**Product**
A robotic lawn mower with all wheels driven, for owners of large, hilly gardens. Today's robots slip on their banks, hang on roots and leave a fringe along walls. It works without a boundary wire.

**Volume and price**
- 50,000 a year
- Factory cost at most €800

**On the lawn**
- Climbs a 35° bank and crosses a 50 mm kerb
- Turns round in a 1.1 m wide passage without scuffing turf
- Mows at 0.5 m/s or more, 3 hours a charge
- Cuts at least 360 mm wide, 40 to 90 mm high, set remotely
- Leaves at most 30 mm uncut beside a wall

**Size and handling**
- At most 850 × 600 × 360 mm and 28 kg
- Two people carry it; each grip takes 240 N, jolt included
- The front takes a 300 N push

**Must fit**
- Our 36 V, 10 Ah battery, 152 × 68 × 74 mm
- Our dock: a wedge-shaped prong, 60 mm long and 18 mm high, centred 136 mm above ground. It is 40 mm wide at its tip, and each side opens at 30° with a contact plate. It floats, and must be caught 12 mm off sideways and 4 mm off in height. It charges at 5 A.

**Environment and safety**
- IP56; air up to 40 °C, sun and wet grass
- Robotic mower standard IEC 60335-2-107: manual stop, lift and tilt sensing, blades still within 2 s, feet kept from blades

**Our shop**
- We mould plastics and assemble garden machines; other parts are bought to drawing
- Our injection moulds take two side slides at most
- We have no welding shop

# The design

**What the bank and the kerb ask**

I calculate with 25 kg. To keep a reserve I size the drive for 38.7° instead of 35°. The pull is 245 N × sin 38.7° = 153 N, plus about 8 N of rolling drag. I estimate that the rear wheels carry three quarters of it on a climb: 161 × 0.375 × 0.103 m = 6.2 N m for each rear wheel.

At a 50 mm kerb a 100 mm wheel radius gives a lever of 87 mm. A quarter of the weight, 61 N, then asks 5.3 N m for a moment. Nothing fixed may hang lower than the kerb. Apart from the wheels, and the deck, which is raised for a kerb, the lowest parts are the side guards' rails, at 56 mm.

**Turning without tearing the turf**

Four plain wheels steered like a tank would drag sideways in every turn. Steered wheels need swing room, linkages and at least one more actuator. I drive two omni wheels in front and two spiked wheels behind. The mower turns about the middle of its rear axle while the front rolls sideways. The bumper's corner sweeps 643 mm to one side and the rear wheels about 275 mm to the other, so 0.92 m is enough.

Each omni wheel has two rows of eight rollers, half a pitch apart. One row alone would let the wheel drop about 2 mm between rollers. With two rows the arcs nearly meet.

**Four motors from one set of parts**

A small motor with a gearbox would be lighter, but I would have four gearboxes to buy, seal and keep quiet. At 0.5 m/s the wheels turn at only about 48 rpm, which a wide outer-rotor motor does directly. The price is 6.7 kg of stators, windings and magnet rings, which the 28 kg limit allows. Shaft, shell and cover are common to all four, which serves the cost aim. Only the stators, windings and magnet rings differ in length: the stack is 30 mm in front for 5 N m, 40 mm behind for 6.7 N m. All peak at 11 N m and reach 0.75 m/s.

The still shaft is of 420 stainless steel, with the cable in its 8 mm bore. With the whole weight on one rear wheel, 245 N × 72 mm bends it at the end of its clamping flat. That gives about 67 MPa, so a threefold jolt gives about 200 MPa. The notch at the flat's end and fatigue are still to be worked out. A 6003 and a 6001 bearing carry the wheel.

**Keeping four wheels on the ground**

On a rigid chassis one wheel would hang in the air on rough lawn. The front axle therefore rocks 5° each way on a 12 mm pin, which lets one front wheel stand 39 mm above the other. The pin lies in upright slots of a steel yoke. When someone lifts the mower, the axle's weight and two springs make it fall 6 mm, and a Hall sensor reads that. The rear axle is fixed. Both are die-cast aluminium channels; a welded frame would need its shaft seats machined after welding, and we have no welding shop.

**Two discs, one of which reaches out**

A single disc of this width would fill the room between the axles and leave none for the battery. Two discs stand 192 mm apart, with blade tips at a radius of 104 mm, and cut 400 mm. Their blades overlap, so they run on planes 4 mm apart.

For edges I could shift the whole deck, but that moves more mass, and the links that carry it would have to slide too. One motor on an 80 mm swing arm moves out 40 mm instead. Its blades then end 26 mm inside the mower's side. On a 35° bank this motor, arm and disc, about 0.8 kg, ask roughly 0.2 N m of the crank's gearmotor, which gives 1.5.

**Raising the deck and letting it float**

Upright slides would clog with grass. Two 130 mm links hang the deck as a parallelogram and move it from 100 down to 30 mm. A crank of 20 mm lifts the upper link from below, so the deck can still ride up over a bump. With about 2.5 kg hanging, the crank needs 25 N × 130/61 × 0.02 m = 1.1 N m. The same 1.5 N m worm gearmotor and the same zinc crank do both this and the edge shift. The worm holds without current.

A skirt and a comb of 18 fins reach 10 mm below the lower blades and travel with them, so the guard stays below the blades at every height. Whether it keeps feet out is to be tested.

**One dry box**

Sealing the whole outer body would mean long joints between many shells. I seal one inner tub instead. Its cover presses a 5 mm high silicone ring to 4 mm, held by 23 screws. Shells, nose and tail may get wet. They plug into four sealed sockets: two in the tub's front wall, cored by one slide, and two in the cover's roof, where the mould opens anyway.

The battery sits below in its own hatch with a foam gasket. Motor cables enter through grommets.

**The nose: dock, knocks and sight**

The charging mouth tapers in both directions and is wide enough to let the prong in about 15 mm off sideways and 4.5 mm off in height. Two bronze leaves press on its sides. The free ends of straight leaves would meet the prong's tip beyond about 7 mm off. I turn the ends outward at 45°, to 32.6 mm from the middle, and the mouth's floor is wide enough for them to give way. The seated prong spreads each leaf by about 1.3 mm, which takes about 8 N.

Below the mouth the bumper slides 5 mm on springs, read by Hall sensors. Over the last 3 mm two rubber buffers lead the push into the steel yoke, which spreads it over four screws in the tub.

A LiDAR on top sees all round, which replaces the wire. A stereo camera in the nose sees what lies close ahead.

**Processes at 50,000 a year**

This volume pays for moulds. Most sun-exposed covers are of ASA, the tub and bumper of PC-ABS, hood, lid and lights of PC, and loaded links and carriers of glass-filled PA6. Axles and motor housings are die cast, and only seats, joints and holes are machined. Yoke and lift bracket are bent stampings. One side pod fits both sides when turned round, which saves a mould.

**Wiring, assembly and service**

Motors and omni wheels are built first, then both axles and the deck. They go under the tub, and their leads are drawn in. Boards, seal and cover close the box. Side pods, nose, tail and top follow; nose and top have cable loops, so each can be held clear while it is plugged in. Battery, bumper, guards, wheels and discs come last.

A blade changes with one screw, a wheel with its cap and four, the battery with four from below.

The stop key works two switches. They drop a relay that cuts all drives and shorts the motor phases.

**Check against the brief**

- **Size:** met, 740 × 532 × 321 mm of 850 × 600 × 360.
- **Mass:** met without the brakes that are still to be added. The budget is 23.9 kg, and I estimate the parts as drawn at 25.2 kg. That leaves 2.8 kg for the brakes, which is to be checked.
- **Slope:** torque met at 35° and 25 kg, 5.7 of 6.7 N m. At 28 kg, with brakes, it is 6.4, too close for an estimated load share: the centre of gravity is to be worked out. Grip on wet grass is to be tested.
- **Kerb:** clearance met by 6 mm with the deck raised, torque within the peak; grip to be tested.
- **Turning passage:** met, 0.92 of 1.1 m. Scuffing is to be tested.
- **Speed:** met on open lawn, where the controller holds it to 0.6 m/s. Within a metre of an obstacle it is missed, at 0.3 m/s. I ask the buyer whether that is acceptable there, since a knock at 0.5 m/s would bring 3.1 J instead of 1.1 J.
- **Run time:** to be tested. 360 Wh over 3 h allows 120 W, of which electronics take about 20.
- **Cut:** width met at 400 mm for 360, height met at 30 to 100 mm (34 to 104 at the edge disc) for 40 to 90. Remote setting, by gearmotor and radio, is to be tested. The edge is to be tested: 26 mm stay uncut inside the wheels, which leaves 4 mm between wheel and wall. If the steering cannot hold that, the disc must reach further.
- **Carrying, 240 N, and front push, 300 N:** to be tested.
- **Battery and dock:** the battery's fit is met nominally, with 152.4 × 68.4 mm between the hatch's ribs; tolerances are to be worked out. The catch is met in height, 4.5 mm for 4. Sideways it is not shown: at 12 mm off the prong's tip reaches 20 + 12 = 32 mm from the middle, and the contact leaves end at 32.6 mm. A bend 1° off takes most of that gap, so the ends must reach further out. Charging is to be tested.
- **IP56, heat and the safety standard:** to be tested. I estimate that the discs stop in 0.5 s. The drive board's accelerometer reads tilt.
- **Cost:** not costed, so €800 is not shown; quotes are still needed. Shared motor parts, one gearmotor type, one crank and one side pod serve it.
- **Shop limits:** met, with two slides at most and no welds.

One weak spot I do not accept: there is no mechanical brake, so a stopped mower may creep at about 0.3 m/s on the steepest bank. Before release it needs brakes that hold it there without current; their room, mass and cost are still to be worked out. The model still lacks these brakes, so holding on the bank without current is missed.

Of three more weak spots I accept only the first:

- With the edge disc out, a 23 mm strip between the discs waits for the next lane.
- A rigid post hit at 0.3 m/s brings 1.1 J. The bumper's two springs take about 0.1 J of it. Over 3 mm of rubber the rest averages about 340 N, above the 300 N asked, and a post that the sensors miss at full speed is worse. Before release the bumper needs more travel on rubber.
- The lamp's LEDs run close to their temperature limit. They need less current or a heat sink.

design.py (build123d, millimetres) builds the pieces and their assembly, and ends with product, the parts list, where each made piece names the folder of its shop programs. Its other words: bodies: what moves as one, the first standing still; joins: how the copies of a body hold; joints: a tree, each at 0 in the pose drawn; stops: copies that meet at the end of a range; loops: pins that close a linkage; followers: pushed along until they touch; rolls: how it runs on the floor; springs: their two ends; cables: drawn only; order: each copy with the way it comes from, and how far; show: about six seconds of the product at work; along: threaded on before the wire is fixed; bends: pressed aside as the other moves; yearly: how many are made in a year; spec: the ratings, loads, sizes and flows of such a product; drives: what moves each axis. Part 1 of 5:

FILE: design.py
"""All-wheel-drive robotic lawn mower: two omni wheels, two spiked wheels, two floating discs. The nose points to -y."""

import math
from functools import cache

from build123d import *


# ---- Axes ----
FRONT_Y, FRONT_R = -217, 100  # front axle, omni wheel radius
REAR_Y, REAR_R = 248, 103  # rear axle, radius over the spikes
HALF_WIDTH = 266
MID_Y = 18  # middle of the side pods
ROCK, AXLE_DROP = 5, 6  # swing of the front axle each way, and its fall when the mower is lifted
BUMPER_STROKE = 5
KEY_STROKE = 3
LID_AXIS_Y, LID_AXIS_Z, LID_SWING = -84, 285.5, 75

# ---- Mouldings and their screws ----
WALL, DRAFT = 2.6, 1.5
SHUT_OFF = 3  # lean of an edge along which a mould shuts
COVE, ROOT_COVE, GROOVE_COVE = 1.5, 0.8, 0.5  # inside radii between walls, at the roots of ribs and bosses, and beside a seal or spring
BOSS, PILOT, CLEAR = 8.4, 3.3, 4.6  # for 4.2 thread-forming screws
SMALL_BOSS, SMALL_PILOT, SMALL_CLEAR = 6, 2.3, 3.3  # for 2.9 thread-forming screws
INSERT_BOSS, INSERT_HOLE, INSERT_L, BOLT_CLEAR = 12, 6, 9, 5.5  # for the M5 screws of the axles
WELL = 10.5  # bore that takes a screw head or a boss
SEAT_Z = 203  # where the covers stand on the tub

# ---- Top shell: heights of its crown, one row for each y ----
CROWN_X = (0, 45, 80, 120, 165, 215, 270)
CROWN = {
    -355: (220, 218, 201, 189, 175, 157, 133),
    -290: (229, 228, 219, 211, 199, 181, 156),
    -228: (238, 237, 236, 231, 220, 202, 176),
    -155: (260, 259, 258, 254, 245, 225, 197),
    -65: (276, 276, 275, 271, 258, 236, 204),
    20: (280, 280, 279, 274, 260, 238, 206),
    105: (278, 278, 276, 271, 258, 236, 204),
    190: (271, 271, 269, 263, 250, 228, 198),
    255: (261, 260, 257, 250, 236, 214, 184),
    320: (247, 246, 244, 239, 225, 203, 174),
    385: (234, 233, 232, 227, 213, 192, 163),
}
# A plan lists the corners (x, y, length of the rounding) of the +x half, from front to rear.
SHELL_PLAN = [(56, -305, 8), (68, -319, 3), (107, -313, 26), (131, -245, 30), (160, -148, 22), (252, -67, 14), (253.5, MID_Y, 70),
              (252, 103, 14), (165, 172, 20), (113.5, 343, 32), (0, 353, 55)]
SHELL_WALL, SHELL_RIM, SEAM = 3.2, 7, 0.5
DISH_PLAN, DISH = [(62, -335, 0), (76, -290, 0), (88.5, -250, 0), (101, -210, 0), (116, -162, 22), (113, -105, 0), (110, -46, 0)], 0.9  # the hood stands in it, and its sides run on as creases to the nose
SHELL_OPENING = [(42, -168, 14), (61, -110, 10), (61, -41, 2), (85, -41, 6), (88, 165, 10), (84, 227, 22)]
POD_STUDS = [(208, MID_Y - 40), (208, MID_Y + 40)]  # screws into the shell from below
NOSE_STUD, NOSE_STUD_Z, REAR_STUD = (136, -160), 231, (136, 212)
RAIN_AT, RAIN_D = (64, 300), 13

# ---- Hood, lid, console and stop key ----
CANOPY_X, CANOPY_FALL = (0, 60, 120), (0, 4, 16)
CANOPY = {-240: 267, -185: 284, -120: 294, -54: 298, 20: 299, 100: 295, 170: 288, 240: 279}
HOOD_FOOT = [(0, -240, 36), (80, -232, 30), (120, -158, 34), (111, -30, 0)]
HOOD_TOP = [(0, -199, 30), (60, -187, 36), (106, -135, 34), (103, -30, 0)]
HOOD_BAND = [(0, -229, 34), (72, -221, 28), (112, -152, 30), (114, -20, 0)]  # upright, under its sloping wall
HOOD_Z = (228, 302)
HOOD_END, LID_START, LID_END = -55, -53.5, 164
HOOD_BOSSES = {(66, -178): 245, (86, -86): 264}  # place: height of its foot
LID_PLAN = [(108.5, LID_START, 0), (103, 55, 50), (84.5, LID_END, 3), (52, LID_END, 3), (44, LID_END - 9, 4)]  # with the notch for a finger
LID_SEAM_Y = 135
LID_ARM_X, LID_ARM_T, LID_ARM_R, LID_PIN, LID_PIN_HOLE, LID_PIN_X = 46, 24, 36.5, 4, 4.1, (45, 69)
SADDLE_X = 65
CATCH_Y, CATCH_Z = 146, 277  # magnet catch
TRIM_PLAN = [(110, -31, 0), (134, -14, 10), (127, 100, 45), (102, 238, 28), (0, 250, 40)]
TRAY_PLAN = [(80, -36, 5), (83.5, 165, 10), (80, 222.5, 22)]
TRAY_Z, TRIM_T = 256, 3.2  # floor under the lid
CONSOLE_BOSSES = {(112, 10): 262, (99, 150): 258}
KEY_PLAN = [(82, LID_END + 2, 5), (78.5, 221, 22)]
KEY_PLINTH, KEY_BEVEL = 6.5, 1.6
KEY_PROUD, KEY_SKIRT_Z, KEY_Y, KEY_POST_X, KEY_SPRING_Z = 3, 266, 192, 54, 276
SWITCH_X, PLUNGER_X = 34, 2.5  # a switch beside each guide, its plunger outward, so that either end of the key works one in full
KEYPAD_Y, KEY_SPRING_D, KEY_SPRING_WIRE, KEY_STOP_Z, TRAY_DRAINS = 55, 13, 0.8, 266.8, [(70, -24), (70, 150)]
LIDAR_Y, LIDAR_Z, LIDAR_TOP, LIDAR_EARS = -124, 250, 321, 26
COLLAR_D, COLLAR_TOP_D, COLLAR_BORE, COLLAR_Z, DOME_D = 65, 53, 48, (291, 296, 301), 44

# ---- Nose: rings of (x, y, z, length of the rounding) from the foot up ----
NOSE = [[(0, -346, 117, 60), (131, -341, 117, 40), (151, -275, 117, 20), (164, -200, 117, 30), (180, -105, 117, 0)],
        [(0, -334, 179, 54), (119, -327, 181, 37), (138, -265, 194, 20), (152, -198, 200, 30), (174, -105, 200, 0)],
        [(0, -318, 208, 48), (104, -309, 208, 28), (123, -258, 220, 20), (143, -196, 232, 30), (170, -105, 240, 0)],
        [(0, -300, 270, 44), (92, -293, 270, 24), (112, -252, 270, 20), (137, -194, 270, 30), (167, -105, 270, 0)]]
NOSE_ARCH = [(-280, 110, 0), (-60, 110, 0), (-60, 166, 0), (-205, 164, 25), (-256, 152, 14)]  # over the axle, as (y, z)
NOSE_WELLS = [(76, -285), (126, -190)]
BULKHEAD_Y, BULKHEAD_X = -305, 63
BEZEL = [(52, 181, 8), (66.5, 205, 5), (55, 217.5, 8)]  # as (x, z)
BEZEL_FRONT, BEZEL_RISE, LENS_X, LENS_Z = 331, 4.5, 39, 200
TAPE_T, TAPE_INSETS = 0.5, (4, 7.2)  # foam tape under the camera's window; its edges, inside the bezel's outline
FLUTES, FLUTE_PITCH, FLUTE_W, FLUTE_DEPTH = 7, 9.6, 4, 1.3
BEZEL_SCREW, CAMERA_SCREW_X, CAMERA_BACK_T, CAMERA_LEAD_Z = (56, 203), 18, 3, 193
SOCKET_X, SOCKET_Z, SOCKET_FRONT, SOCKET_LEAN = 39, (118, 176.5), 345.4, 11
SOCKET_SCREW = (35, 165)
MOUTH, MOUTH_BACK, MOUTH_Z, MOUTH_FLOOR = (36.5, 14.5), (32, 10.5), 136, 318  # half sizes
LAMP, LAMP_Z, LAMP_BACK, LAMP_PITCH = (31, 8.5), 165, 329, 15  # half sizes
LAMP_BOARD, POTTING = (29.6, 7.1, 1.6), 3.4
CONTACT_X, CONTACT_T, CONTACT_W, CONTACT_LEAF, CONTACT_BEND = 16, 0.5, 16, 20.5, 65
CONTACT_END, CONTACT_FLARE = 8.7, 45  # the leaf's end turns outward, clear of the prong's tip at 12 mm off
CONTACT_SCREW_X, CONTACT_SEAT, TERMINAL_T = 9.5, MOUTH_FLOOR - 6.5, 0.75

# ---- Side pods, guards and rails, each symmetric about MID_Y ----
POD_PLAN = [(254, -84, 14), (162, -144, 0)]  # front half, y from MID_Y
POD_Z, POD_DECK_X = (134, 206), 119
FASCIA_END = 155  # where the fascias' decks end, y from MID_Y
POD_SCREW, GUARD_SCREW, POD_STAY_Y = (127, 78), (239, 72), 70
PANEL_HALF, PANEL_X, POCKET_Z, POCKET_DEPTH = 54, 254.8, (145, 168), 36
PANEL_SCREW, PANEL_RIB_X, POCKET_WALL = (38, 184), 224, 2.4
LOUVRE_START, LOUVRE_L, LOUVRE_DEPTH, LOUVRE_Z, LOUVRE_TOP, SILL = 12, 84, 10, 176, (238, 212), 9
SLAT_Z, SLAT_PITCH, SLATS, LOUVRE_LUG = 189, 7.5, 6, (30, 19)
GUARD_PLAN = [(256, -92, 14), (203, -120, 0)]
GUARD_Z, RAIL_Z, RAIL_PROUD = (75, 119, 123), (56, 70), 5

# ---- Rear fascia: rings from the foot up; the second and third of every four steer a curve ----
REAR = [[(170, 145, 64, 0), (173, 192, 64, 12), (184, 235, 64, 20), (185, 295, 64, 25), (184, 369, 64, 36), (0, 374, 64, 80)],
        [(167.5, 145, 168, 0), (169, 192, 184, 12), (181, 235, 196, 20), (182, 295, 178, 25), (182, 367, 108, 36), (0, 372, 108, 80)],
        [(167, 145, 183, 0), (167, 192, 197, 12), (177, 235, 206, 20), (178, 295, 197, 25), (180, 365, 158, 38), (0, 370.5, 148, 80)],
        [(166, 145, 193, 0), (162, 192, 201, 12), (152, 235, 205, 20), (140, 295, 194, 25), (125, 352, 160, 36), (0, 360, 165, 60)],
        [(165.5, 145, 212, 0), (160, 192, 213, 12), (149, 235, 214, 20), (137, 295, 214, 25), (122, 350, 214, 36), (0, 358, 214, 60)],
        [(165, 145, 220, 0), (158, 192, 220, 12), (144, 235, 220, 20), (129, 295, 220, 25), (114, 343, 220, 33), (0, 352.5, 220, 55)]]
REAR_DECK_Z, LIGHT_START, LIGHT_FLUTE_PITCH = 220, 273, 6
LIGHT_GATE, GATE_POCKET = (0, 343), (6, 0.8)  # the gate under the light's foot; diameter and depth of a pocket that takes a gate's stub
BAND_PLAN = [(164, 145, 0), (157, 192, 12), (142.5, 235, 20), (127, 295, 25), (112.5, 341.5, 32), (0, 351.5, 55)]
REAR_ARCH = [(100, 50, 0), (374, 50, 0), (352, 71, 8), (347, 150, 45), (292, 201, 34), (192, 201, 40), (150, 140, 0), (100, 136, 0)]  # as (y, z)
ARCH_EDGE = [(190, 200, 0), (190, 344, 0), (182, 344, 0), (167.5, 328, 10), (155.5, 292, 12), (156.5, 268, 12), (168.5, 241, 10), (166.5, 216, 8), (170.5, 200, 0)]  # leaves the arch a land of 1
REAR_WELLS, LIGHT_SCREWS = [(124, 196), (55, 332)], [(115, 290), (22, 341)]
GRILLE = [(131, 50, 0), (99, 118, 16)]  # opening, as (x, z)
GRILLE_Y, GRILLE_Z, GRILLE_BARS, GRILLE_LIP, COMB_TEETH, COMB_Z = 365, (87, 123), 21, 1.8, 8, 62
GRILLE_SCREW = (40, 296)
LABEL, LABEL_Z = (75, 10), 157  # half sizes of the recess for the warning label

# ---- Bumper ----
BUMPER_PLAN = [(0, -367, 75), (160, -360, 60), (248, -345, 7), (248, -326.5, 3), (170, -326.5, 12), (153, -285, 10), (148, -249, 8), (62, -249, 5), (54, -258.5, 4)]
BUMPER_TOP = [(0, -349, 75), (158, -342, 60), (240, -335.5, 4), (240, -328, 3), (168.8, -328, 12), (151.5, -285.3, 10), (146.6, -250.5, 8), (62.8, -250.5, 5), (54.8, -260, 4)]
BUMPER_Z, BUMPER_DECK_Z, SCOOP_X = (70, 102, 121), 114, (152, 180)
BUMPER_GUIDE, BUMPER_HANGER = (98, -263), (76, -303)
BUMPER_SPRING_X, BUMPER_SPRING_Y, BUMPER_SPRING_D, BUMPER_SPRING_WIRE = 30, (-318, -280), 11, 1.1
BUMPER_MAGNET, BUFFER_AT, BUFFER = (10, -276), (24, 100), (22, 10)  # the buffers' (x, z) on the axle's yoke, and their size

# ---- Tub and its cover ----
TUB_PLAN = [(48, -283, 14), (100, -215, 18), (100, 308, 22)]
TUB_WALL, TUB_FLOOR_Z, TUNNEL_Z, TUNNEL_Y, RIM_Z, FLANGE_W = 3, 140, 197, (-136, 134), 206, 16
SEAL_W, SEAL_H, GROOVE = 2.8, 5, 4
TUB_SCREWS = [(30, -293), (76, -263), (109, -205), (110, -130), (110, -60), (110, 18), (110, 96), (110, 170), (110, 230), (110, 285), (70, 318), (0, 318)]
COVER_Z, COVER_NOSE = 238, ((-283, 214), (-170, 238))
HATCH_Y, HATCH, HATCH_Z, HATCH_SCREW, HATCH_GAP = 181, (80, 39), 59, (87, 26), 2
BATTERY, BATTERY_LEAD_X = (152, 68, 74), 68  # 36 V, 10 Ah, 10S2P
BATTERY_PLUG, BATTERY_SOCKET = (8, 16, 21), 7  # XT60, and how deep it goes in
BOARD_Y, BOARD, BOARD_CORNER, BOARD_Z = 221, (160, 162), 22, 174
# The drive board's screws and sockets, from its centre.
BOARD_HOLES = [(75, -76), (75, 15), (56, 76), (-56, 76), (-75, -15), (-75, -76)]
PLUGS = {"battery": (0, -50), "height": (-58, -76), "computer": (-44, -76), "right bumper": (-32, -76), "lift": (-22, -76), "charge": (-8, -74.5), "lamp": (5, -76), "left bumper": (15, -76),
         "axle": (25, -76), "edge": (58, -76), "keypad": (6, 76.5), "right stop": (20, 76.5), "left stop": (27.5, 76.5), "tail light": (35, 76.5), "rain": (44, 76.5),
         **{f"{name} {side}": (74 * s, y - 6 * s) for name, y in (("front", -40), ("disc", 0), ("rear", 40)) for side, s in (("left", 1), ("right", -1))}}
COMPUTER_Y, COMPUTER_Z, COMPUTER_HOLES = -171, 166, (50, 22)
GROMMET_HOLE, SMALL_GROMMET_HOLE, SOCKET_HOLE = 22, 12, 12.3  # a motor's plug passes the first
HUB_GROMMETS, DECK_GROMMETS = [(66, -162), (64, 282)], [(78, 106), (56, -112)]
MOTOR_CABLE, LEAD, WIRE = 5, 4, 2.4
# Sealed sockets for what is fitted after the tub is shut: (x, z) in its front wall, (x, y) in its cover.
NOSE_SOCKETS, COVER_SOCKETS, VENT_AT = [(13, 172), (-13, 172)], [(30, 247), (0, 250)], (-60, 260)
SOCKET_FLANGE, PLUG_H, PLUG_TAIL, SOCKET_SHANK = 3, 11, 24, 12

# ---- Axles: z from the wheel's axis ----
AXLE_END, AXLE_HALF, AXLE_Z, AXLE_WALL = 157, 22, (-16, 26), 3
SHAFT_IN, CLAMP_X, CLAMP_PITCH, CLAMP_T, SHAFT_FLAT = 114, 135, (22, 24), 8, 6
AXLE_PIN, AXLE_PAD, THRUST_WASHER, YOKE_W, YOKE_T, YOKE_SCREW = 12, 24.8, (36, 20.1, 1.5), 100, 4, (42, 13)
SPRING_X, SPRING_D, AXLE_SPRING_WIRE, SPRING_TOP, AXLE_STOP_X = 64, 22, 1.5, 172, 88
ROCK_MAGNET, LIFT_MAGNET_Z = (82, 14), TUB_FLOOR_Z - 2 - FRONT_R
AXLE_TOP = FRONT_R + AXLE_Z[1]
CABLE_NOTCH_X, REAR_AXLE_SCREWS = (97, HUB_GROMMETS[1][0]), [(88, -12), (88, 29)]

# ---- Hub motor: z from the robot's centre plane ----
SHAFT_STEPS = [(15, 163), (16, 181), (17, 191), (19, 203), (17, 234), (12, 242)]  # (diameter, up to): clamp, seal track, 6003 seat, collar, stator seat, 6001 seat
SHAFT_BORE, CABLE_EXIT, SLEEVE_D = 8, 196.5, 6
STATOR_PRESS, BEARING_PRESS = 0.04, 0.02  # interference on the diameter
MOTOR_NOSE, INNER_BEARING, MOTOR_JOINT, MOTOR_END, MOTOR_FACE = 172, 181, 187, 240.5, 246
MAGNET_RING, STATOR_D, MOTOR_WALL = (104, 92), 91, 3.4
STACK_END, STACKS, STATOR_WEB_Z = 236, (30, 40), 211  # front and rear: on a climb the rear wheels carry three quarters
MOTOR_LUG_R, MOTOR_LUG_ANGLE, WHEEL_BOLT_R, WHEEL_PILOT = 57, 56.25, 23, 35
WHEEL_SLEEVE, SLEEVE_PRESS = (6.5, 4.5, 10.5, 0.8), 0.05  # outside, bore, flange and its thickness

# ---- Wheels: z from the robot's centre plane ----
ROW_Z, ROLLERS, ROLLER_R, ROLLER_HALF = (199, 243), 8, 16.5, 20
ROLLER_CIRCLE, ROLLER_PITCH = FRONT_R - ROLLER_R, 360 / ROLLERS
ROLLER_PIN, ROLLER_PIN_L, ELBOW_R = 5, 55, 5.4
POST_R = ROLLER_CIRCLE / math.cos(math.radians(ROLLER_PITCH / 2))  # where two roller pins' axes meet
DRUM_R, CHEEK_H, WEB_T = (61.8, 64.6), 13, 3
TIE_R, TIE_ANGLE = 60.2, ROLLER_PITCH / 4  # tie screws
FRONT_CAP_R, FRONT_CAP_SCREW_R, FRONT_CAP_SEAT = 76, 48, 255.5
TYRE_Z, TYRE_R, RIM_R, TYRE_BORE_R, TYRE_KEYS = (189, 259), 93.5, 86, 84.2, 8
SPIKE_ROWS, SPIKES = 24, ((195.5, 215, 234, 252.5), (199, 221, 244))
REAR_CAP_R, REAR_CAP_SCREW_R = 88, 72

# ---- Cutting deck, drawn at 100 mm ----
CUT_HIGH, CUT_LOW = 100, 30
DECK_Y, DISC_X, DISC_R, BLADE_R, DISC_STEP = 22, 96, 84, 78, 4
BLADE, BLADE_EYE, BLADE_HOLE = (35, 18, 0.6), 9, 6.2
DISC_DISH, DISC_BOLT_R, HUB_R = 7, 13, 20
SHIELD_Z, SHIELD_R, SHIELD_LONGER, SKIRT_END = 125, 110, 3, 42  # longer to the rear, where the edge disc swings
SKID_Z, APRON_R, FINS, FIN_PITCH, FIN_T = CUT_HIGH - 10, 129, 18, 24.2, 4
APRON_HALF = (FINS - 1) * FIN_PITCH / 2 + FIN_T / 2 + 1
MOTOR_EAR_R, MOTOR_EAR_Z = 36, 10
LINK_L, LINK_UP, LINK_Z, LINK_HALF, LINK_EYE, LINK_PIN = 130, 8, (134, 168), 33.7, 13, 6
LINK_RISE = LINK_L * math.sin(math.radians(LINK_UP))
LINK_Y = DECK_Y - LINK_L * math.cos(math.radians(LINK_UP))
LINK_DOWN = math.degrees(math.asin((CUT_HIGH - CUT_LOW - LINK_RISE) / LINK_L))
CHEEK_X, BRACKET_T, BRACKET_Z, BRACKET_Y, BRACKET_SCREWS = 34, 3, 195, (-119, -32), [(24, -94), (24, -38)]
CRANK_R, CRANK_PIN, CRANK_PEG_R, LIFT_SHAFT, BRACKET_FOOT = 20, 6, 16, (-66, 151), SHIELD_Z + 2.5
ARM_L, EDGE_SHIFT, EDGE_CRANK_OFF = 80, 40, 56
ARM_SWING = math.degrees(math.asin(EDGE_SHIFT / 2 / ARM_L))
ARM_PIVOT = (DISC_X + EDGE_SHIFT / 2, DECK_Y - ARM_L * math.cos(math.radians(ARM_SWING)))
EDGE_SHAFT = (ARM_PIVOT[0] - EDGE_CRANK_OFF, ARM_PIVOT[1])
EDGE_CRANK_SWING = math.degrees(math.asin(EDGE_CRANK_OFF / CRANK_R * math.sin(math.radians(ARM_SWING)))) - ARM_SWING
EDGE_PLATE_Z, EDGE_POSTS, ARM_POST, ARM_HUB_Z = 145, [(-14, 22), (-14, -22), (8, 27)], 10, 142
GEARBOX_HOLES = [(x, y) for x in (-25, 8) for y in (-9, 9)]  # 46 x 32 worm gearbox


# ---- Outlines and bodies that the pieces are built from ----
def both(half):
    """A half plan or a list of places, with its mirror image across x = 0."""
    return [*half, *[(-x, *rest) for x, *rest in reversed(list(half)) if x]]


def four(x, y):
    return both([(x, -y), (x, y)])


def oblong(x, y, r, at=(0, 0)):
    return [(at[0] + a, at[1] + b, r) for a, b in four(x, y)]


def polar(r, angle):
    return r * math.cos(math.radians(angle)), r * math.sin(math.radians(angle))


def lean(height, draft=DRAFT):
    return abs(height) * math.tan(math.radians(draft))


def ring(corners, z=None, inset=0.0, drop=0.0):
    """Control points of the straights and rounded corners of an anticlockwise outline. z: a level, or a function of x and y that it follows."""
    spots = [Vector(c[0], c[1], 0) for c in corners]
    ways = [(b - a).normalized() for a, b in zip(spots, spots[1:] + spots[:1])]
    tips, cuts = [], []
    for k, corner in enumerate(corners):
        a, b = ways[k - 1], ways[k]
        level = corner[2] if z is None else 0 if callable(z) else z
        tips.append(spots[k] + Vector(0, 0, 1).cross(a + b) * (inset / (1 + a.dot(b))) + Vector(0, 0, level - drop))
        cuts.append(corner[-1] and max(corner[-1] - inset * a.cross(b).Z / (1 + a.dot(b)), 0.5))
    toward = lambda k, j: tips[k] + (tips[j] - tips[k]) * min(cuts[k] / (tips[j] - tips[k]).length, 0.48)
    runs = []
    for k in range(len(tips)):
        after = (k + 1) % len(tips)
        if cuts[k]:
            runs.append([toward(k, k - 1), tips[k], toward(k, after)])
        runs.append([toward(k, after), toward(after, k)])
    if not callable(z):
        return runs
    draped = []
    for run in runs:
        a, b, c = run if len(run) == 3 else (run[0], (run[0] + run[1]) / 2, run[1])
        high = [z(p.X, p.Y) for p in (a, (a + b * 2 + c) / 4, c)]
        draped.append([p + Vector(0, 0, h) for p, h in zip((a, b, c), (high[0], 2 * high[1] - (high[0] + high[2]) / 2, high[2]))])
    return draped


def wire(runs):
    return Wire([Edge.make_bezier(*run) if len(run) == 3 else Edge.make_line(*run) for run in runs])


def hull(rings, spans=None):
    """A solid lofted through rings. spans: for each band, 1 if it is straight, 2 if it is an arc across the corner ring between its ends, 3 if two rings steer it."""
    faces, start = [Face(wire(rings[0])), Face(wire(rings[-1]))], 0
    for span in spans or [1] * (len(rings) - 1):
        for rows in zip(*rings[start:start + span + 1]):
            (a, *_, b), (c, *_, d) = rows[0], rows[-1]
            flat = span == 1 and len(rows[0]) == 2 and abs((b - a).cross(c - a).normalized().dot(d - a)) < 1e-8
            weights = [[w] * len(rows[0]) for w in (1, math.sqrt(0.5), 1)] if span == 2 else None
            faces.append(Face(Wire.make_polygon([a, b, d, c])) if flat else Face.make_bezier_surface(list(rows), weights))
        start += span
    return Solid(Shell(faces)).fix()


def block(plan, root, tip, inset=0.0, draft=DRAFT, cove=0.0, edge=0.0):
    """A drafted extrusion of a plan that narrows from the level root to the level tip. cove, edge: the radii at its root and round its tip."""
    height = abs(tip - root)
    foot = [(0, -cove), (0, 0), (cove, 0)] if cove else [(0, 0)]
    head = [(height - edge, 0), (height, 0), (height, edge)] if edge else [(height, 0)]
    return hull([ring(plan, root + math.copysign(h, tip - root), inset + lean(h, draft) + more) for h, more in foot + head], [span for span in (len(foot) - 1, 1, len(head) - 1) if span])


def band(plan, root, tip, inset, width, draft=DRAFT, cove=0.0):
    """A rib that runs all round a plan. cove: the radius inside its root."""
    past = math.copysign(1, tip - root)
    return block(plan, root, tip, inset, draft) - block(plan, tip + past, root if cove else root - past, inset + width - lean(abs(tip - root) + 1, draft), draft, edge=cove)


def post(at, root, tip, d, draft=1.0, cove=0.0, edge=0.0):
    """A round boss or cored hole, d across at its tip and wider toward its root. cove, edge: the radii at its root and round its tip."""
    place, height, r = Plane((*at, root), z_dir=(0, 0, tip - root)), abs(tip - root), d / 2 + lean(tip - root, draft)
    body = Solid.make_cone(r, d / 2, height, place) if draft else Solid.make_cylinder(r, height, place)
    if cove:
        start, end = (r + cove, 0, 0), (r - lean(cove, draft), 0, cove)
        side = Wire.make_polygon([end, (d / 2, 0, height), (0, 0, height), (0, 0, 0), start], close=False)
        body = place * Solid.revolve(Face(Wire([Edge.make_tangent_arc(end, Vector(r, 0, 0) - end, start), *side.edges()])), 360, Axis.Z)
    return body.fillet(edge, body.edges().sort_by(Axis(place.origin, place.z_dir))[-1:]) if edge else body


def hole(at, start, end, d):
    return post(at, start, end, d, 0)


def cored(at, mouth, end, d):
    """A drafted hole, d across at half its depth."""
    return post(at, mouth, end, d - lean(end - mouth, 0.55), 0.55)


def gate_pocket(at, face, way):
    """Room for the stub of the gate on the piece that lies against this face."""
    d, depth = GATE_POCKET
    return post(at, face, face + way * depth, d, 20)


def rib(a, b, root, tip, t=1.8, draft=0.6, cove=0.0):
    """A straight rib from a to b, t thick at its root."""
    side = (Vector(*b) - Vector(*a)).normalized().cross(Vector(0, 0, 1)) * (t / 2)
    return block([(p.X, p.Y, 0) for p in (Vector(*a) + side, Vector(*b) + side, Vector(*b) - side, Vector(*a) - side)], root, tip, draft=draft, cove=cove)


def sharp_edges(part, inside=True):
    """The edges at which two faces meet in a sharp inside or outside corner."""
    sides = {}
    for face in part.faces():
        for edge in face.edges():
            sides.setdefault(edge, []).append((face.normal_at(edge @ 0.5), edge % 0.5))
    turn = lambda first, second: first[0].cross(second[0]).dot(first[1])
    return ShapeList(edge for edge, pair in sides.items() if len(pair) == 2 and turn(*pair) * (-1 if inside else 1) > 0.5)


def across(profile, x0, x1):
    """A profile of (y, z, rounding) drawn out along x."""
    return Plane.YZ * block(profile, x0, x1, draft=0)


def turned(*profile):
    """A solid of revolution about z from (radius, z) corners."""
    return Solid.revolve(Face(Wire.make_polygon([(r, 0, z) for r, z in profile])), 360, Axis.Z)


@cache
def crown():
    return Face.make_surface_from_array_of_points([[(x, y, z) for x, z in sorted(both(list(zip(CROWN_X, row))))] for y, row in CROWN.items()], tol=0.05, min_deg=3, max_deg=3)


@cache
def canopy():
    return Face.make_surface_from_array_of_points([[(x, y, z - fall) for x, fall in sorted(both(list(zip(CANOPY_X, CANOPY_FALL))))] for y, z in CANOPY.items()], tol=0.05, min_deg=3, max_deg=3)


@cache
def crown_z(x, y):
    return crown().find_intersection_points(Axis((x, y, 0), (0, 0, 1)))[0][0].Z


@cache
def canopy_z(x, y):
    return canopy().find_intersection_points(Axis((x, y, 0), (0, 0, 1)))[0][0].Z


def under(surface, drop=0.0):
    """All that lies more than drop below a surface."""
    return Solid.extrude(Pos(0, 0, -drop) * surface, (0, 0, -300))


def wells(places, top, surface=None):
    """Screw wells that hang from a wall: the cups, and what is cored out of them. places: {(x, y): level of the floor's upper face}."""
    cups = [post(at, top, z - WALL, WELL + 4.4) for at, z in places.items()]
    rooms = [post(at, top + 1, z, WELL).fuse(hole(at, z + 1, z - WALL - 1, CLEAR)) for at, z in places.items()]
    return [cup & surface for cup in cups] if surface else cups, rooms


def paired(places):
    return {(side * x, y): z for (x, y), z in places.items() for side in (1, -1)}


# ---- Top shell, hood, lid, console and stop key ----
def shell_edge(inset, drop):
    """The shell's plan with its bevelled rim."""
    plan = both(SHELL_PLAN)
    return hull([ring(plan, lambda x, y: 150, inset - 2), ring(plan, crown_z, inset, 3.8 + drop), ring(plan, crown_z, inset + 8, drop - 4), ring(plan, lambda x, y: 300, inset + 9)])


def ramp(plan, foot, top, surface=crown_z, low=200):
    """A bank round a plan that follows a surface, drawn on down to low and up out of the mower. foot, top: (inset, height over the surface)."""
    way = math.copysign(0.8, top[0] - foot[0])
    return hull([ring(plan, lambda x, y: low, foot[0] - way), *[ring(plan, surface, inset, -height) for inset, height in (foot, top)], ring(plan, lambda x, y: 305, top[0] + way)])


def trim_outline():
    return both([(108, LID_START + 11, 0), *TRIM_PLAN])


def lid_room(wider=0.0):
    return block(both(LID_PLAN[:3]), 300, 250, -1.8 - wider, 0.6)


def shell_studs():
    return paired({**dict.fromkeys(POD_STUDS, POD_Z[1]), NOSE_STUD: NOSE_STUD_Z, REAR_STUD: REAR_DECK_Z})


def make_top_shell():
    skin = under(crown(), 1.5)
    with BuildPart() as shell:
        add(shell_edge(0, 0))
        add(under(crown()), mode=Mode.INTERSECT)
        add(ramp(both(DISH_PLAN), (8, -3.2), (-12, 1.6)) - under(crown(), DISH), mode=Mode.SUBTRACT)
        bead = ramp(both([(93, -43, 0), *TRIM_PLAN[1:]]), (-14, -1.2), (-0.5, TRIM_T + 1.4)) & under(crown(), -TRIM_T)
        add(bead.cut(block(trim_outline(), 290, 240, -1.3, 1), block(oblong(111, 24, 0, (0, LID_START)), 290, 240, draft=1), under(crown(), 2)))  # it blends the shell into the console's trim
        add(shell_edge(WALL, 1.2) & under(crown(), SHELL_WALL), mode=Mode.SUBTRACT)
        add(under(crown(), SHELL_RIM), mode=Mode.SUBTRACT)
        add(block(both(SHELL_OPENING), 300, 230), mode=Mode.SUBTRACT)
        cups, rooms = wells(paired(HOOD_BOSSES | CONSOLE_BOSSES), 290, skin)
        add(cups)
        add(rooms, mode=Mode.SUBTRACT)
        add([post(at, 280, z, BOSS, 0.6) & skin for at, z in shell_studs().items()])
        add([cored(at, z, max(crown_z(*at) - 5.5, z + 14.5), PILOT) for at, z in shell_studs().items()], mode=Mode.SUBTRACT)
        for x in (SADDLE_X, -SADDLE_X):  # saddles for the lid's pins
            add(rib((x, LID_AXIS_Y - 7), (x, LID_AXIS_Y + 7), 265, LID_AXIS_Z + LID_PIN / 2, 4) - skin)
            add(across(saddle_notch(), x - 3, x + 3), mode=Mode.SUBTRACT)
        add(post(RAIN_AT, 270, 230, RAIN_D - 2.6), mode=Mode.SUBTRACT)
    return shell.part


def saddle_notch():
    half = LID_PIN / 2 + 0.1
    return [(LID_AXIS_Y + y, LID_AXIS_Z + z, r) for y, z, r in both([(half, -half, 1.5), (half + 0.1, 4, 0)])]


def hood_body(inset):
    outer = hull([ring(both(plan), z, inset) for plan, z in zip((HOOD_FOOT, HOOD_TOP), HOOD_Z)]) & block(both(HOOD_BAND), *HOOD_Z, inset, 2) & under(canopy(), inset)
    mound = Face(Wire([Edge.make_bezier((68, 0, 279), (43, 0, 288.5), (COLLAR_D / 2 + 2, 0, COLLAR_Z[1] + 0.5)),
                       *Wire.make_polygon([(COLLAR_D / 2 + 2, 0, COLLAR_Z[1] + 0.5), (0, 0, COLLAR_Z[1] + 0.5), (0, 0, 279), (68, 0, 279)], close=False).edges()]))
    return outer + Pos(0, LIDAR_Y, -inset * 1.15) * Solid.revolve(mound, 360, Axis.Z)


def make_hood():
    skin = under(canopy(), 1.2)
    with BuildPart() as hood:
        add(hood_body(0))
        add(hood_body(WALL), mode=Mode.SUBTRACT)
        add(under(crown(), -0.2), mode=Mode.SUBTRACT)
        add(across([(HOOD_END + 0.4, 265, 0), (0, 265, 0), (0, 310, 0), (HOOD_END - 0.2, 310, 0)], -130, 130), mode=Mode.SUBTRACT)
        add(hole((0, LIDAR_Y), 280, 310, COLLAR_D + 1), mode=Mode.SUBTRACT)
        add([post(at, 300, z, BOSS, 0.6) & skin for at, z in paired(HOOD_BOSSES).items()])
        fillet(sharp_edges(hood.part).filter_by_position(Axis.Z, 270, HOOD_Z[1]), COVE)
        add([cored(at, z, min(z + 32.5, 285), PILOT) for at, z in paired(HOOD_BOSSES).items()], mode=Mode.SUBTRACT)
        add([rib((x, LID_AXIS_Y - 7), (x, LID_AXIS_Y + 7), 300, LID_AXIS_Z + LID_PIN / 2 + 0.1, 2.4) & skin for x in (side * (LID_ARM_X + LID_ARM_T / 2 + 1.3) for side in (1, -1))])  # keepers beside the lid's arms
    return hood.part


def lid_arm(x):
    """A swan neck that clears the hood's edge as the lid rises."""
    inner, outer = LID_START - 0.6 + lean(LID_AXIS_Z - 270, 5) - LID_AXIS_Y, LID_ARM_R  # it runs out flush with the lid's edge
    back = 3.9 - LID_SWING  # its straight part stops against the hood
    with BuildPart() as arm:
        with BuildSketch(Plane.YZ.offset(x)):
            with Locations((LID_AXIS_Y, LID_AXIS_Z)):
                with BuildSketch(mode=Mode.PRIVATE) as neck:
                    Circle(outer)
                    Circle(inner, mode=Mode.SUBTRACT)
                    Polygon((0, 0), polar(60, back), (60, -40), (60, 0), align=None, mode=Mode.INTERSECT)
                    Polygon((inner, 0), (outer, 0), (outer + 1.2, 14), (inner + lean(14, 5), 14), align=None)
                    with Locations(Rot(0, 0, back) * Pos(0, 1.7)):
                        Rectangle(outer - 0.6, 5, align=(Align.MIN, Align.CENTER))
                    Circle(4.2)
                add(neck.sketch)
        extrude(amount=LID_ARM_T, both=True)
        add(rib((x, -120), (x, -30), 305, 245, LID_ARM_T), mode=Mode.INTERSECT)
    return arm.part


def lid_blank():
    skin = under(canopy(), 1.2)
    with BuildPart() as lid:
        add(block(both(LID_PLAN), 270, 305, draft=0.6) & block(both(LID_PLAN), 270, 305, -0.6, 5) & under(canopy()))
        add(block(both([(LID_PLAN[0][0], LID_START - 15, 0), *LID_PLAN[1:]]), 269, 305, WALL - 0.6, 5) & under(canopy(), WALL), mode=Mode.SUBTRACT)
        add(under(crown(), -TRIM_T - 2 * SEAM), mode=Mode.SUBTRACT)
        add(rib((-120, LID_SEAM_Y), (120, LID_SEAM_Y), 300, 275, 1.6, 1) - under(canopy(), 0.5), mode=Mode.SUBTRACT)
        add(post((0, CATCH_Y), 300, CATCH_Z, 11.5) & skin)
        add(post((0, CATCH_Y), CATCH_Z, CATCH_Z + 3, 8.1, 0).fuse(post((0, CATCH_Y), CATCH_Z, CATCH_Z + 9, 5.5)), mode=Mode.SUBTRACT)
        add([lid_arm(x) & skin for x in (LID_ARM_X, -LID_ARM_X)])
        knee = across([(LID_START + 2, 284, 0), (LID_START + 8, 284, 0), (LID_START + 65, 298, 0), (LID_START + 2, 298, 0)], -70, 70) & skin
        add([rib((x, -60), (x, 20), 300, 280, 2) & knee for x in (side * LID_ARM_X + dx for side in (1, -1) for dx in (-8, 8))])
    return lid.part


def make_lid():
    with BuildPart() as lid:
        add(lid_blank())
        add(Plane.YZ * hole((LID_AXIS_Y, LID_AXIS_Z), -LID_PIN_X[1], LID_PIN_X[1], LID_PIN_HOLE), mode=Mode.SUBTRACT)
    return lid.part


def make_console():
    plan, tray, skin = both(TRIM_PLAN), both(TRAY_PLAN), under(crown(), -SEAM - TRIM_T / 2)
    with BuildPart() as console:
        add(block(trim_outline(), 255, 290, -0.6, 2) & under(crown(), -SEAM - TRIM_T))
        add(under(crown(), -SEAM), mode=Mode.SUBTRACT)
        outside = block(tray, 290, TRAY_Z - WALL, -WALL - 0.5, 1, edge=COVE + WALL)
        add(outside & skin)
        fillet(sharp_edges(console.part), COVE)
        plinth, rise = both([(TRAY_PLAN[1][0], LID_END, 4), TRAY_PLAN[2]]), SEAM + TRIM_T + KEY_PLINTH
        bank = lambda sunk: ramp(plinth, (-17, SEAM + 2 - sunk), (-2, rise + 1 - sunk))
        add((bank(0) & under(crown(), -rise)).cut(skin, lid_room()))  # round the stop key
        add(bank(3.4).cut(outside, lid_room(WALL)), mode=Mode.SUBTRACT)
        add(block(tray, 290, TRAY_Z, -0.5, 1, edge=COVE), mode=Mode.SUBTRACT)
        add([post(at, 285, z, BOSS) & skin for at, z in paired(CONSOLE_BOSSES).items()])
        add([cored(at, z, z + 11.5, PILOT) for at, z in paired(CONSOLE_BOSSES).items()], mode=Mode.SUBTRACT)
        add(post((0, CATCH_Y), TRAY_Z, CATCH_Z, 11.5, cove=COVE))
        add([hole((0, CATCH_Y), CATCH_Z, CATCH_Z - 3, 8.1), post((0, CATCH_Y), TRAY_Z - WALL, CATCH_Z - 5, 7)], mode=Mode.SUBTRACT)
        for side in (1, -1):
            add(post((side * KEY_POST_X, KEY_Y), TRAY_Z, KEY_SPRING_Z - KEY_STROKE - 1, 10.8, 0.5))  # guide, inside its spring
            add(post((side * KEY_POST_X, KEY_Y), TRAY_Z - 4, KEY_SPRING_Z - KEY_STROKE, 8, 0.5), mode=Mode.SUBTRACT)
            add(band(oblong(12, 5.3, 0, (side * SWITCH_X, KEY_Y)), TRAY_Z, KEY_STOP_Z, 0, 2, 0.5))  # switch pocket: its rim stops the key
            add(block(oblong(9, 2.2, 0, (side * SWITCH_X, KEY_Y)), TRAY_Z + 1, TRAY_Z - 4), mode=Mode.SUBTRACT)
        add([hole(at, TRAY_Z + 1, TRAY_Z - 4, d) for at, d in (((0, KEYPAD_Y + 35), 10), *[(at, 6) for at in both(TRAY_DRAINS)])], mode=Mode.SUBTRACT)  # keypad lead and drains
        fillet([edge for edge in sharp_edges(console.part) if edge.center().Y > LID_END + 6 and edge.center().Z > KEY_STOP_Z], ROOT_COVE)  # under the key's plinth
    return console.part


def make_stop_key():
    plan, skin = both(KEY_PLAN), under(canopy(), 1.2 - KEY_PROUD)
    with BuildPart() as key:
        add(ramp(plan, (0.8, KEY_PROUD - KEY_BEVEL), (0.8 + 2 * KEY_BEVEL, KEY_PROUD + KEY_BEVEL), canopy_z, KEY_SKIRT_Z))
        add(under(canopy(), -KEY_PROUD), mode=Mode.INTERSECT)
        add(block(plan, KEY_SKIRT_Z - 1, 300, 2.3, 2) & under(canopy(), 2.4 - KEY_PROUD), mode=Mode.SUBTRACT)
        fillet(sharp_edges(key.part), COVE)
        for side in (1, -1):
            x = side * KEY_POST_X
            add(post((x, KEY_Y), 300, TRAY_Z - WALL, 7.2, 0.5) & skin)
            add([rib((x - a, KEY_Y - b), (x + a, KEY_Y + b), 300, KEY_SPRING_Z, 1.8) & skin for a, b in ((8.5, 0), (0, 8.5))])  # spring seat
            add(cored((x, KEY_Y), TRAY_Z - WALL, 283.5, PILOT), mode=Mode.SUBTRACT)
            x = side * SWITCH_X
            add([rib((x - a, KEY_Y - b), (x + a, KEY_Y + b), 300, KEY_STOP_Z + KEY_STROKE, 2.6) & skin for a, b in ((6, 0), (0, 6.5))])  # presses the switch 1 mm
        fillet(sharp_edges(key.part).filter_by_position(Axis.X, -SWITCH_X - 7, SWITCH_X + 7), ROOT_COVE)
    return key.part


def make_collar():
    foot, edge, top = COLLAR_Z
    with BuildPart() as collar:
        with BuildSketch(Plane.XZ):
            Polygon((COLLAR_BORE / 2, foot), (COLLAR_D / 2, foot), (COLLAR_D / 2, edge), (COLLAR_TOP_D / 2, top), (COLLAR_BORE / 2, top), align=None)
        revolve(axis=Axis.Z)
    return collar.part


# ---- Nose with its camera bezel and charging socket. Bezel, socket and lamp are drawn as seen from the front: y up, z forward ----
def pod_outline(half):
    """A pod's or guard's plan about y = 0, closed on the inner side."""
    (x0, y0, r), (x1, y1, _) = half
    return [(x1, y1, 0), (x0, y0, r), (x0, -y0, r), (x1, -y1, 0)]


def pod_room(draft=DRAFT):
    """What the fascias keep clear of: both pods, and all between them."""
    (x0, y0, r), (x1, y1, _) = POD_PLAN
    x = x1 + (FASCIA_END + y1) * (x0 - x1) / (y1 - y0)
    return Pos(0, MID_Y) * block(both([(x, -FASCIA_END, 0), (x0, y0, r), (x0, -y0, r), (x, FASCIA_END, 0)]), 40, 280, -SEAM - lean(POD_Z[1] - 40, draft), draft)


def nose_body(inset):
    return hull([ring(both(corners), None, inset, 0.5 * inset) for corners in NOSE])


def bulkhead_face(z):
    """Half the thickness of the nose's bulkhead at a height."""
    return 1.8 - lean(230 - z, 0.5)

def nose_blank():
    top = under(crown(), SHELL_RIM + SEAM + 1.3)
    with BuildPart() as nose:
        add(nose_body(0) & under(crown(), SHELL_RIM + SEAM))
        add(nose_body(WALL) & under(crown(), SHELL_RIM + SEAM + WALL + 0.2), mode=Mode.SUBTRACT)
        add(pod_room(), mode=Mode.SUBTRACT)
        add(across(NOSE_ARCH, -200, 200), mode=Mode.SUBTRACT)
        add(block(both(TUB_PLAN), 280, 205, -6), mode=Mode.SUBTRACT)
        add(Plane.XZ * block(both([(SOCKET_X + 1.1, 110, 0), (SOCKET_X + 0.4, SOCKET_Z[1] + 0.4, 4.4)]), 320, 360, draft=0), mode=Mode.SUBTRACT)
        add(Plane.XZ * block(both([(BEZEL[0][0] + 0.9, BEZEL[0][1] - 1, 8), (BEZEL[1][0] + 1.5, BEZEL[1][1] - 0.5, 0), (BEZEL[1][0] + 2.5, 240, 0)]), -BULKHEAD_Y + bulkhead_face(230), 350, draft=0), mode=Mode.SUBTRACT)
        add(rib((-BULKHEAD_X, BULKHEAD_Y), (BULKHEAD_X, BULKHEAD_Y), 230, 150, 2 * bulkhead_face(230), 0.5) & top)
        cups, rooms = wells(paired({**dict.fromkeys(NOSE_WELLS, SEAT_Z + WALL), NOSE_STUD: NOSE_STUD_Z}), 262, top)
        add(cups)
        add(rooms, mode=Mode.SUBTRACT)
        corners = sharp_edges(nose.part).filter_by_position(Axis.Z, 196, 260)
        fillet([edge for edge in corners if abs(edge.center().X) > BULKHEAD_X + 3 or edge.center().Y > BULKHEAD_Y + 1], ROOT_COVE)
    return nose.part


def bulkhead_holes():
    return [*[(at, SMALL_CLEAR) for at in both([BEZEL_SCREW, SOCKET_SCREW])], ((0, CAMERA_LEAD_Z), 20)]


def make_nose_fascia():
    with BuildPart() as nose:
        add(nose_blank())
        add([Plane.XZ * hole(at, -BULKHEAD_Y - 3, -BULKHEAD_Y + 3, d) for at, d in bulkhead_holes()], mode=Mode.SUBTRACT)
    return nose.part


BEZEL_BACK = -BULKHEAD_Y + bulkhead_face(230) + 0.1
BEZEL_JOINT, WINDOW_Z = BEZEL_BACK + CAMERA_BACK_T, BEZEL_FRONT - 2.5
BEZEL_REAR = both([*BEZEL[:2], (BEZEL[2][0] - 3, BEZEL[2][1] + BEZEL_RISE, BEZEL[2][2])])


def make_camera_bezel():
    front, floor = both(BEZEL), BEZEL[2][1] + BEZEL_RISE + 0.5 - FLUTE_DEPTH
    flute = hull([ring(oblong(FLUTE_W / 2 + wider, 3, 0, (0, floor + 3 - fall)), z) for wider, fall, z in ((0, 0, BEZEL_JOINT), (0.3, 2.4, BEZEL_FRONT - 2))])
    with BuildPart() as bezel:
        add(hull([ring(BEZEL_REAR, BEZEL_JOINT, -0.5), ring(front, BEZEL_FRONT - 1.5), ring(front, BEZEL_FRONT, 1.5)]))
        add(hull([ring(BEZEL_REAR, BEZEL_JOINT, 2.1), ring(front, WINDOW_Z - 2, 2.4)]), mode=Mode.SUBTRACT)
        add(block(front, BEZEL_FRONT + 1, WINDOW_Z, 3.4), mode=Mode.SUBTRACT)  # seat of the window
        for side in (1, -1):
            add(block(oblong(13, 9.5, 4, (side * (LENS_X - 1), LENS_Z - 1)), WINDOW_Z + 0.1, WINDOW_Z - 2.1, draft=35), mode=Mode.SUBTRACT)
            for at, foot in (((side * BEZEL_SCREW[0], BEZEL_SCREW[1]), BEZEL_JOINT), ((side * CAMERA_SCREW_X, LENS_Z), 317)):
                add(post(at, WINDOW_Z - 2, foot, SMALL_BOSS))
                add(cored(at, foot, WINDOW_Z - 2, SMALL_PILOT), mode=Mode.SUBTRACT)
        fillet(sharp_edges(bezel.part).filter_by_position(Axis.Z, WINDOW_Z - 2.5, WINDOW_Z - 1.5), ROOT_COVE)
        add(block(oblong(4, 0.8, 0, (0, LENS_Z + 5)), WINDOW_Z + 1, WINDOW_Z - 3), mode=Mode.SUBTRACT)  # status light
        with GridLocations(FLUTE_PITCH, 0, FLUTES, 1):  # in the brow
            add(flute, mode=Mode.SUBTRACT)
    return bezel.part


def make_camera_back():
    """Bonded all round to the bezel, it shuts the camera in. It stands on the bulkhead on two pads"""
    screws = both([BEZEL_SCREW])
    with BuildPart() as back:
        add(block(BEZEL_REAR, BEZEL_BACK, BEZEL_JOINT, -0.6))
        add([post(at, BEZEL_BACK, -BULKHEAD_Y + bulkhead_face(at[1] + SMALL_BOSS / 2), SMALL_BOSS, 10) for at in screws])
        add([hole(at, BEZEL_JOINT, BEZEL_BACK - 1, SMALL_CLEAR) for at in screws] + [hole((0, CAMERA_LEAD_Z), BEZEL_JOINT, BEZEL_BACK, SMALL_GROMMET_HOLE)], mode=Mode.SUBTRACT)
    return back.part


def tape_edges():
    """Outer and inner edge as corners (x, y, radius)."""
    radius = lambda a, b: round(min(a.length, b.length) / lean(1, a.get_angle(b) / 2), 1)
    return [[(tip.X, tip.Y, radius(tip - start, end - tip)) for start, tip, end in ring(both(BEZEL), 0, inset)[::2]] for inset in TAPE_INSETS]


def make_window_tape():
    """It bonds and seals the glass, and gives as the bezel grows in the sun"""
    outside, opening = [rounded_polygon(edge) for edge in tape_edges()]
    with BuildPart() as tape:
        with BuildSketch():
            add(outside)
            add(opening, mode=Mode.SUBTRACT)
        extrude(amount=TAPE_T)
    return tape.part


def make_camera_window():
    with BuildPart() as window:
        add(block(both(BEZEL), WINDOW_Z + TAPE_T, WINDOW_Z + TAPE_T + 1.5, 3.7, 0))
    return window.part


def socket_face(back):
    """All that lies further than back behind the socket's leaning face."""
    z = lambda y: SOCKET_FRONT - back - lean(1, SOCKET_LEAN) * (y - SOCKET_Z[0])
    return across([(110, 290, 0), (190, 290, 0), (190, z(190), 0), (110, z(110), 0)], -60, 60)


def mouth(inset):
    return hull([ring(oblong(*MOUTH_BACK, 2, (0, MOUTH_Z)), MOUTH_FLOOR + inset, inset), ring(oblong(*MOUTH, 3, (0, MOUTH_Z)), SOCKET_FRONT + 0.5, inset)])


def make_charging_socket():
    low, high = SOCKET_Z
    with BuildPart() as socket:
        add(block(oblong(SOCKET_X, (high - low) / 2, 4, (0, (low + high) / 2)), 328, 350, draft=0.5) & socket_face(0))
        add(socket_face(WALL), mode=Mode.SUBTRACT)
        add(mouth(-2) & socket_face(1))
        add(mouth(0), mode=Mode.SUBTRACT)
        fillet(sharp_edges(socket.part), ROOT_COVE)
        add(block(oblong(*LAMP, 2, (0, LAMP_Z)), 345, 325, -0.15, 0.5), mode=Mode.SUBTRACT)
        for side in (1, -1):
            at, foot = (side * SOCKET_SCREW[0], SOCKET_SCREW[1]), -BULKHEAD_Y + bulkhead_face(SOCKET_SCREW[1])
            add(post(at, 340, foot, SMALL_BOSS, 0.5) & socket_face(1))
            add(cored(at, foot, foot + 24, SMALL_PILOT), mode=Mode.SUBTRACT)
            add(post((side * CONTACT_SCREW_X, MOUTH_Z), MOUTH_FLOOR - 2, CONTACT_SEAT, 8))  # for the contact's insert
            add(cored((side * CONTACT_SCREW_X, MOUTH_Z), CONTACT_SEAT, CONTACT_SEAT + 5, 4), mode=Mode.SUBTRACT)
            add(block(oblong(3, CONTACT_W / 2 + 0.3, 0, (side * (CONTACT_X + 3.6), MOUTH_Z)), MOUTH_FLOOR + 0.5, MOUTH_FLOOR - 3), mode=Mode.SUBTRACT)
    return socket.part


LAMP_FRONT, LAMP_RIM = 336, LAMP_BACK - LAMP_BOARD[2] - POTTING


def make_lamp_lens():
    plan = oblong(*LAMP, 2, (0, LAMP_Z))
    with BuildPart() as lens:
        add(block(plan, LAMP_RIM, LAMP_FRONT + 0.6, draft=0.5))
        add(block(plan, LAMP_FRONT + 0.6, LAMP_FRONT, 1.8, 20), mode=Mode.SUBTRACT)
        add(block(oblong(*LAMP_BOARD[:2], 0, (0, LAMP_Z)), LAMP_RIM, LAMP_BACK, -0.2, 1), mode=Mode.SUBTRACT)  # holds the board and its potting
        add(block(plan, LAMP_BACK, LAMP_FRONT - 1.8, 2), mode=Mode.SUBTRACT)
        with Locations((0, LAMP_Z)), GridLocations(LAMP_PITCH, 0, 4, 1):
            add(post((0, 0), LAMP_FRONT - 1.8, LAMP_FRONT - 3.3, 5, 50))  # a collimator in front of each LED
            add(turned((0, LAMP_FRONT), (5.4, LAMP_FRONT), (4.8, LAMP_FRONT + 0.5), (2.8, LAMP_FRONT + 0.5), (2.4, LAMP_FRONT + 0.1), (0, LAMP_FRONT + 0.4)))
    return lens.part


def make_lamp_board():
    with BuildPart() as board:
        with BuildSketch():
            Rectangle(2 * LAMP_BOARD[0], 2 * LAMP_BOARD[1])
        extrude(amount=LAMP_BOARD[2])
    return board.part


def make_lamp_potting():
    with BuildPart() as potting:
        add(block(oblong(*LAMP_BOARD[:2], 0, (0, LAMP_Z)), LAMP_RIM, LAMP_RIM + POTTING, -0.2, 1))
    return potting.part


CONTACT_FOOT, CONTACT_R = 11, 1.5


def make_charging_contact():
    """The foot lies toward -x of the bend, the leaf rises from it and turns outward at its end."""
    with BuildPart() as contact:
        with BuildSketch(Plane.XZ):
            with BuildLine():
                foot = Line((-CONTACT_FOOT, CONTACT_T / 2), (0, CONTACT_T / 2))
                bend = JernArc(foot @ 1, foot % 1, CONTACT_R + CONTACT_T / 2, CONTACT_BEND)
                leaf = PolarLine(bend @ 1, CONTACT_LEAF, CONTACT_BEND)
                flare = JernArc(leaf @ 1, leaf % 1, CONTACT_R + CONTACT_T / 2, CONTACT_FLARE - CONTACT_BEND)
                PolarLine(flare @ 1, CONTACT_END, CONTACT_FLARE)
            trace(line_width=CONTACT_T)
        extrude(amount=CONTACT_W / 2, both=True)
        add(hole((CONTACT_SCREW_X - CONTACT_X, 0), -1, 1, SMALL_CLEAR), mode=Mode.SUBTRACT)
    return contact.part


# ---- Side pods, drawn about y = 0 ----
def louvre_plane(end):
    """On the pod's front (1) or rear (-1) wall: x runs along it, y up, z outward."""
    (x0, y0, _), (x1, y1, _) = POD_PLAN
    way = Vector(x0 - x1, (y0 - y1) * end).normalized()
    return Plane(Vector(x1, y1 * end) + way * LOUVRE_START, way * end, way.cross(Vector(0, 0, end)))


def louvre_screws():
    return [tuple(louvre_plane(end).from_local_coords((end * LOUVRE_LUG[0], 0, -LOUVRE_LUG[1])))[:2] for end in (1, -1)]


def pod_stay():
    """As (x, z)."""
    wall = lambda z: TUB_PLAN[1][0] - lean(z - RIM_Z - TUB_WALL, 3) + 0.25
    return [(POD_DECK_X - 1, SEAT_Z, 0), (PANEL_RIB_X, SEAT_Z, 0), (PANEL_RIB_X - 1, POD_Z[1] + 3, 0), (POD_SCREW[0], COVER_Z, 0), (wall(COVER_Z), COVER_Z, 0), (wall(228), 228, 0), (POD_DECK_X - 2, 213, 0)]


def make_side_pod():
    low, top = POD_Z
    plan, deck = pod_outline(POD_PLAN), top - 3
    towers = [(GUARD_SCREW[0], y) for y in (GUARD_SCREW[1], -GUARD_SCREW[1])]
    with BuildPart() as pod:
        add(block(plan, low, top, -lean(top - low)))
        add(block(plan, low - 1, deck, WALL - lean(top - low + 1)), mode=Mode.SUBTRACT)
        add(block(oblong(30, 170, 0, (POD_PLAN[1][0] - 26, 0)), low - 1, deck, -lean(deck - low, SHUT_OFF - 1), SHUT_OFF), mode=Mode.SUBTRACT)  # open toward the tub
        add(Plane.XZ * block([(150, 120, 0), (190, 120, 0), (176, 166, 8), (150, 170, 0)], -170, 170, draft=0), mode=Mode.SUBTRACT)
        add(block([(POD_DECK_X, -88, 8), (170, -112, 0), (170, 112, 0), (POD_DECK_X, 88, 8)], deck, top))
        add(block(oblong(15, PANEL_HALF + 0.4, 0, (PANEL_X + 7, 0)), low - 1, deck, -lean(POCKET_Z[1] - low + 1, SHUT_OFF), SHUT_OFF), mode=Mode.SUBTRACT)
        for end in (1, -1):
            at = louvre_plane(end)
            notch = [tuple(at.from_local_coords((end * x, 0, z)))[:2] + (0,) for x, z in ((0, -LOUVRE_DEPTH), (0, 10), (LOUVRE_L, 10), (LOUVRE_L, -LOUVRE_DEPTH))]
            add(block(notch[::end], top + 1, LOUVRE_Z - 0.3, -1.3, 2), mode=Mode.SUBTRACT)
        add(rib((POD_PLAN[0][0] - 7, -80), (POD_PLAN[0][0] - 7, 80), top, top + 5, 2))  # closes the joint with the shell
        add(rib((PANEL_RIB_X, -PANEL_HALF), (PANEL_RIB_X, PANEL_HALF), deck, POCKET_Z[1] + 3, 2.6, 0.5))  # carries the side panel
        for y in (PANEL_SCREW[0], -PANEL_SCREW[0]):
            add(across([(y + a, z, r) for a, z, r in both([(CLEAR / 2 + 0.3, 165, 0), (CLEAR / 2, PANEL_SCREW[1] + CLEAR / 2, 2)])], PANEL_RIB_X - 3, PANEL_RIB_X + 3), mode=Mode.SUBTRACT)
        add([rib((POD_DECK_X + 18, y), (PANEL_RIB_X, y), deck, deck - 12, 2) for y in (-PANEL_HALF + 2, 0, PANEL_HALF - 2)])
        for y in (POD_STAY_Y, -POD_STAY_Y):  # when the mower is carried, the stays bear on the side wall of the tub's cover
            add(rib((90, y), (PANEL_RIB_X + 2, y), deck, COVER_Z + 1, 2.8, 0.6) & Plane.XZ * block(pod_stay(), -100, 100, draft=0))
        add([rib((x - 9, y), (x + 25, y), deck, low, 2.8, 0.5) & block(plan, low, top, WALL / 2 - lean(top - low)) for x, y in towers])  # they tie the guard's posts to the wall
        add([post(at, deck, low + 16, 12) for at in towers] + [post(at, low + 16, low, BOSS) for at in towers] + [post(at, deck, deck - 10, BOSS) for at in louvre_screws()])
        fillet(sharp_edges(pod.part), ROOT_COVE)
        add([post(at, top, low + 18.5, 7.6) for at in towers], mode=Mode.SUBTRACT)
        add([cored(at, low, low + 20, PILOT) for at in towers] + [cored(at, top, deck - 10, PILOT) for at in louvre_screws()], mode=Mode.SUBTRACT)
        add([hole(at, top, deck, CLEAR) for at in [(POD_SCREW[0], POD_SCREW[1]), (POD_SCREW[0], -POD_SCREW[1]), *[(x, y - MID_Y) for x, y in POD_STUDS]]], mode=Mode.SUBTRACT)
    return pod.part


def panel_rib_face(side):
    return PANEL_RIB_X + side * (1.3 - lean(POD_Z[1] - 3 - PANEL_SCREW[1], 0.5))


def make_side_panel():
    """Drawn as seen from the side, z outward. Its pocket is the carrying handle."""
    low, top = POD_Z[0], POD_Z[1] - 3.3
    pocket = oblong(PANEL_HALF - 2.8, (POCKET_Z[1] - POCKET_Z[0]) / 2, 2, (0, sum(POCKET_Z) / 2))
    face = both([(PANEL_HALF + lean(POCKET_Z[1] - low, SHUT_OFF), low, 1), (PANEL_HALF - lean(top - POCKET_Z[1], SHUT_OFF), top, 1)])  # its sides lean with the pod's window
    with BuildPart() as panel:
        add(block(face, PANEL_X - WALL, PANEL_X))
        add(block(pocket, PANEL_X - WALL, PANEL_X - POCKET_DEPTH - POCKET_WALL, -POCKET_WALL, cove=COVE, edge=COVE + POCKET_WALL) & block(face, PANEL_X - WALL, PANEL_X - 2 * POCKET_DEPTH))
        add(block(pocket, PANEL_X, PANEL_X - POCKET_DEPTH, edge=COVE), mode=Mode.SUBTRACT)
        add(rib((-60, POCKET_Z[0] - 5), (60, POCKET_Z[0] - 5), PANEL_X, PANEL_X - 0.6, 1.2, 15), mode=Mode.SUBTRACT)  # seam under the sill
        add([post(at, PANEL_X - WALL, panel_rib_face(1), BOSS, 0.6, COVE) for at in both([PANEL_SCREW])])
        add([cored(at, panel_rib_face(1), PANEL_X - WALL, PILOT) for at in both([PANEL_SCREW])], mode=Mode.SUBTRACT)
    return panel.part
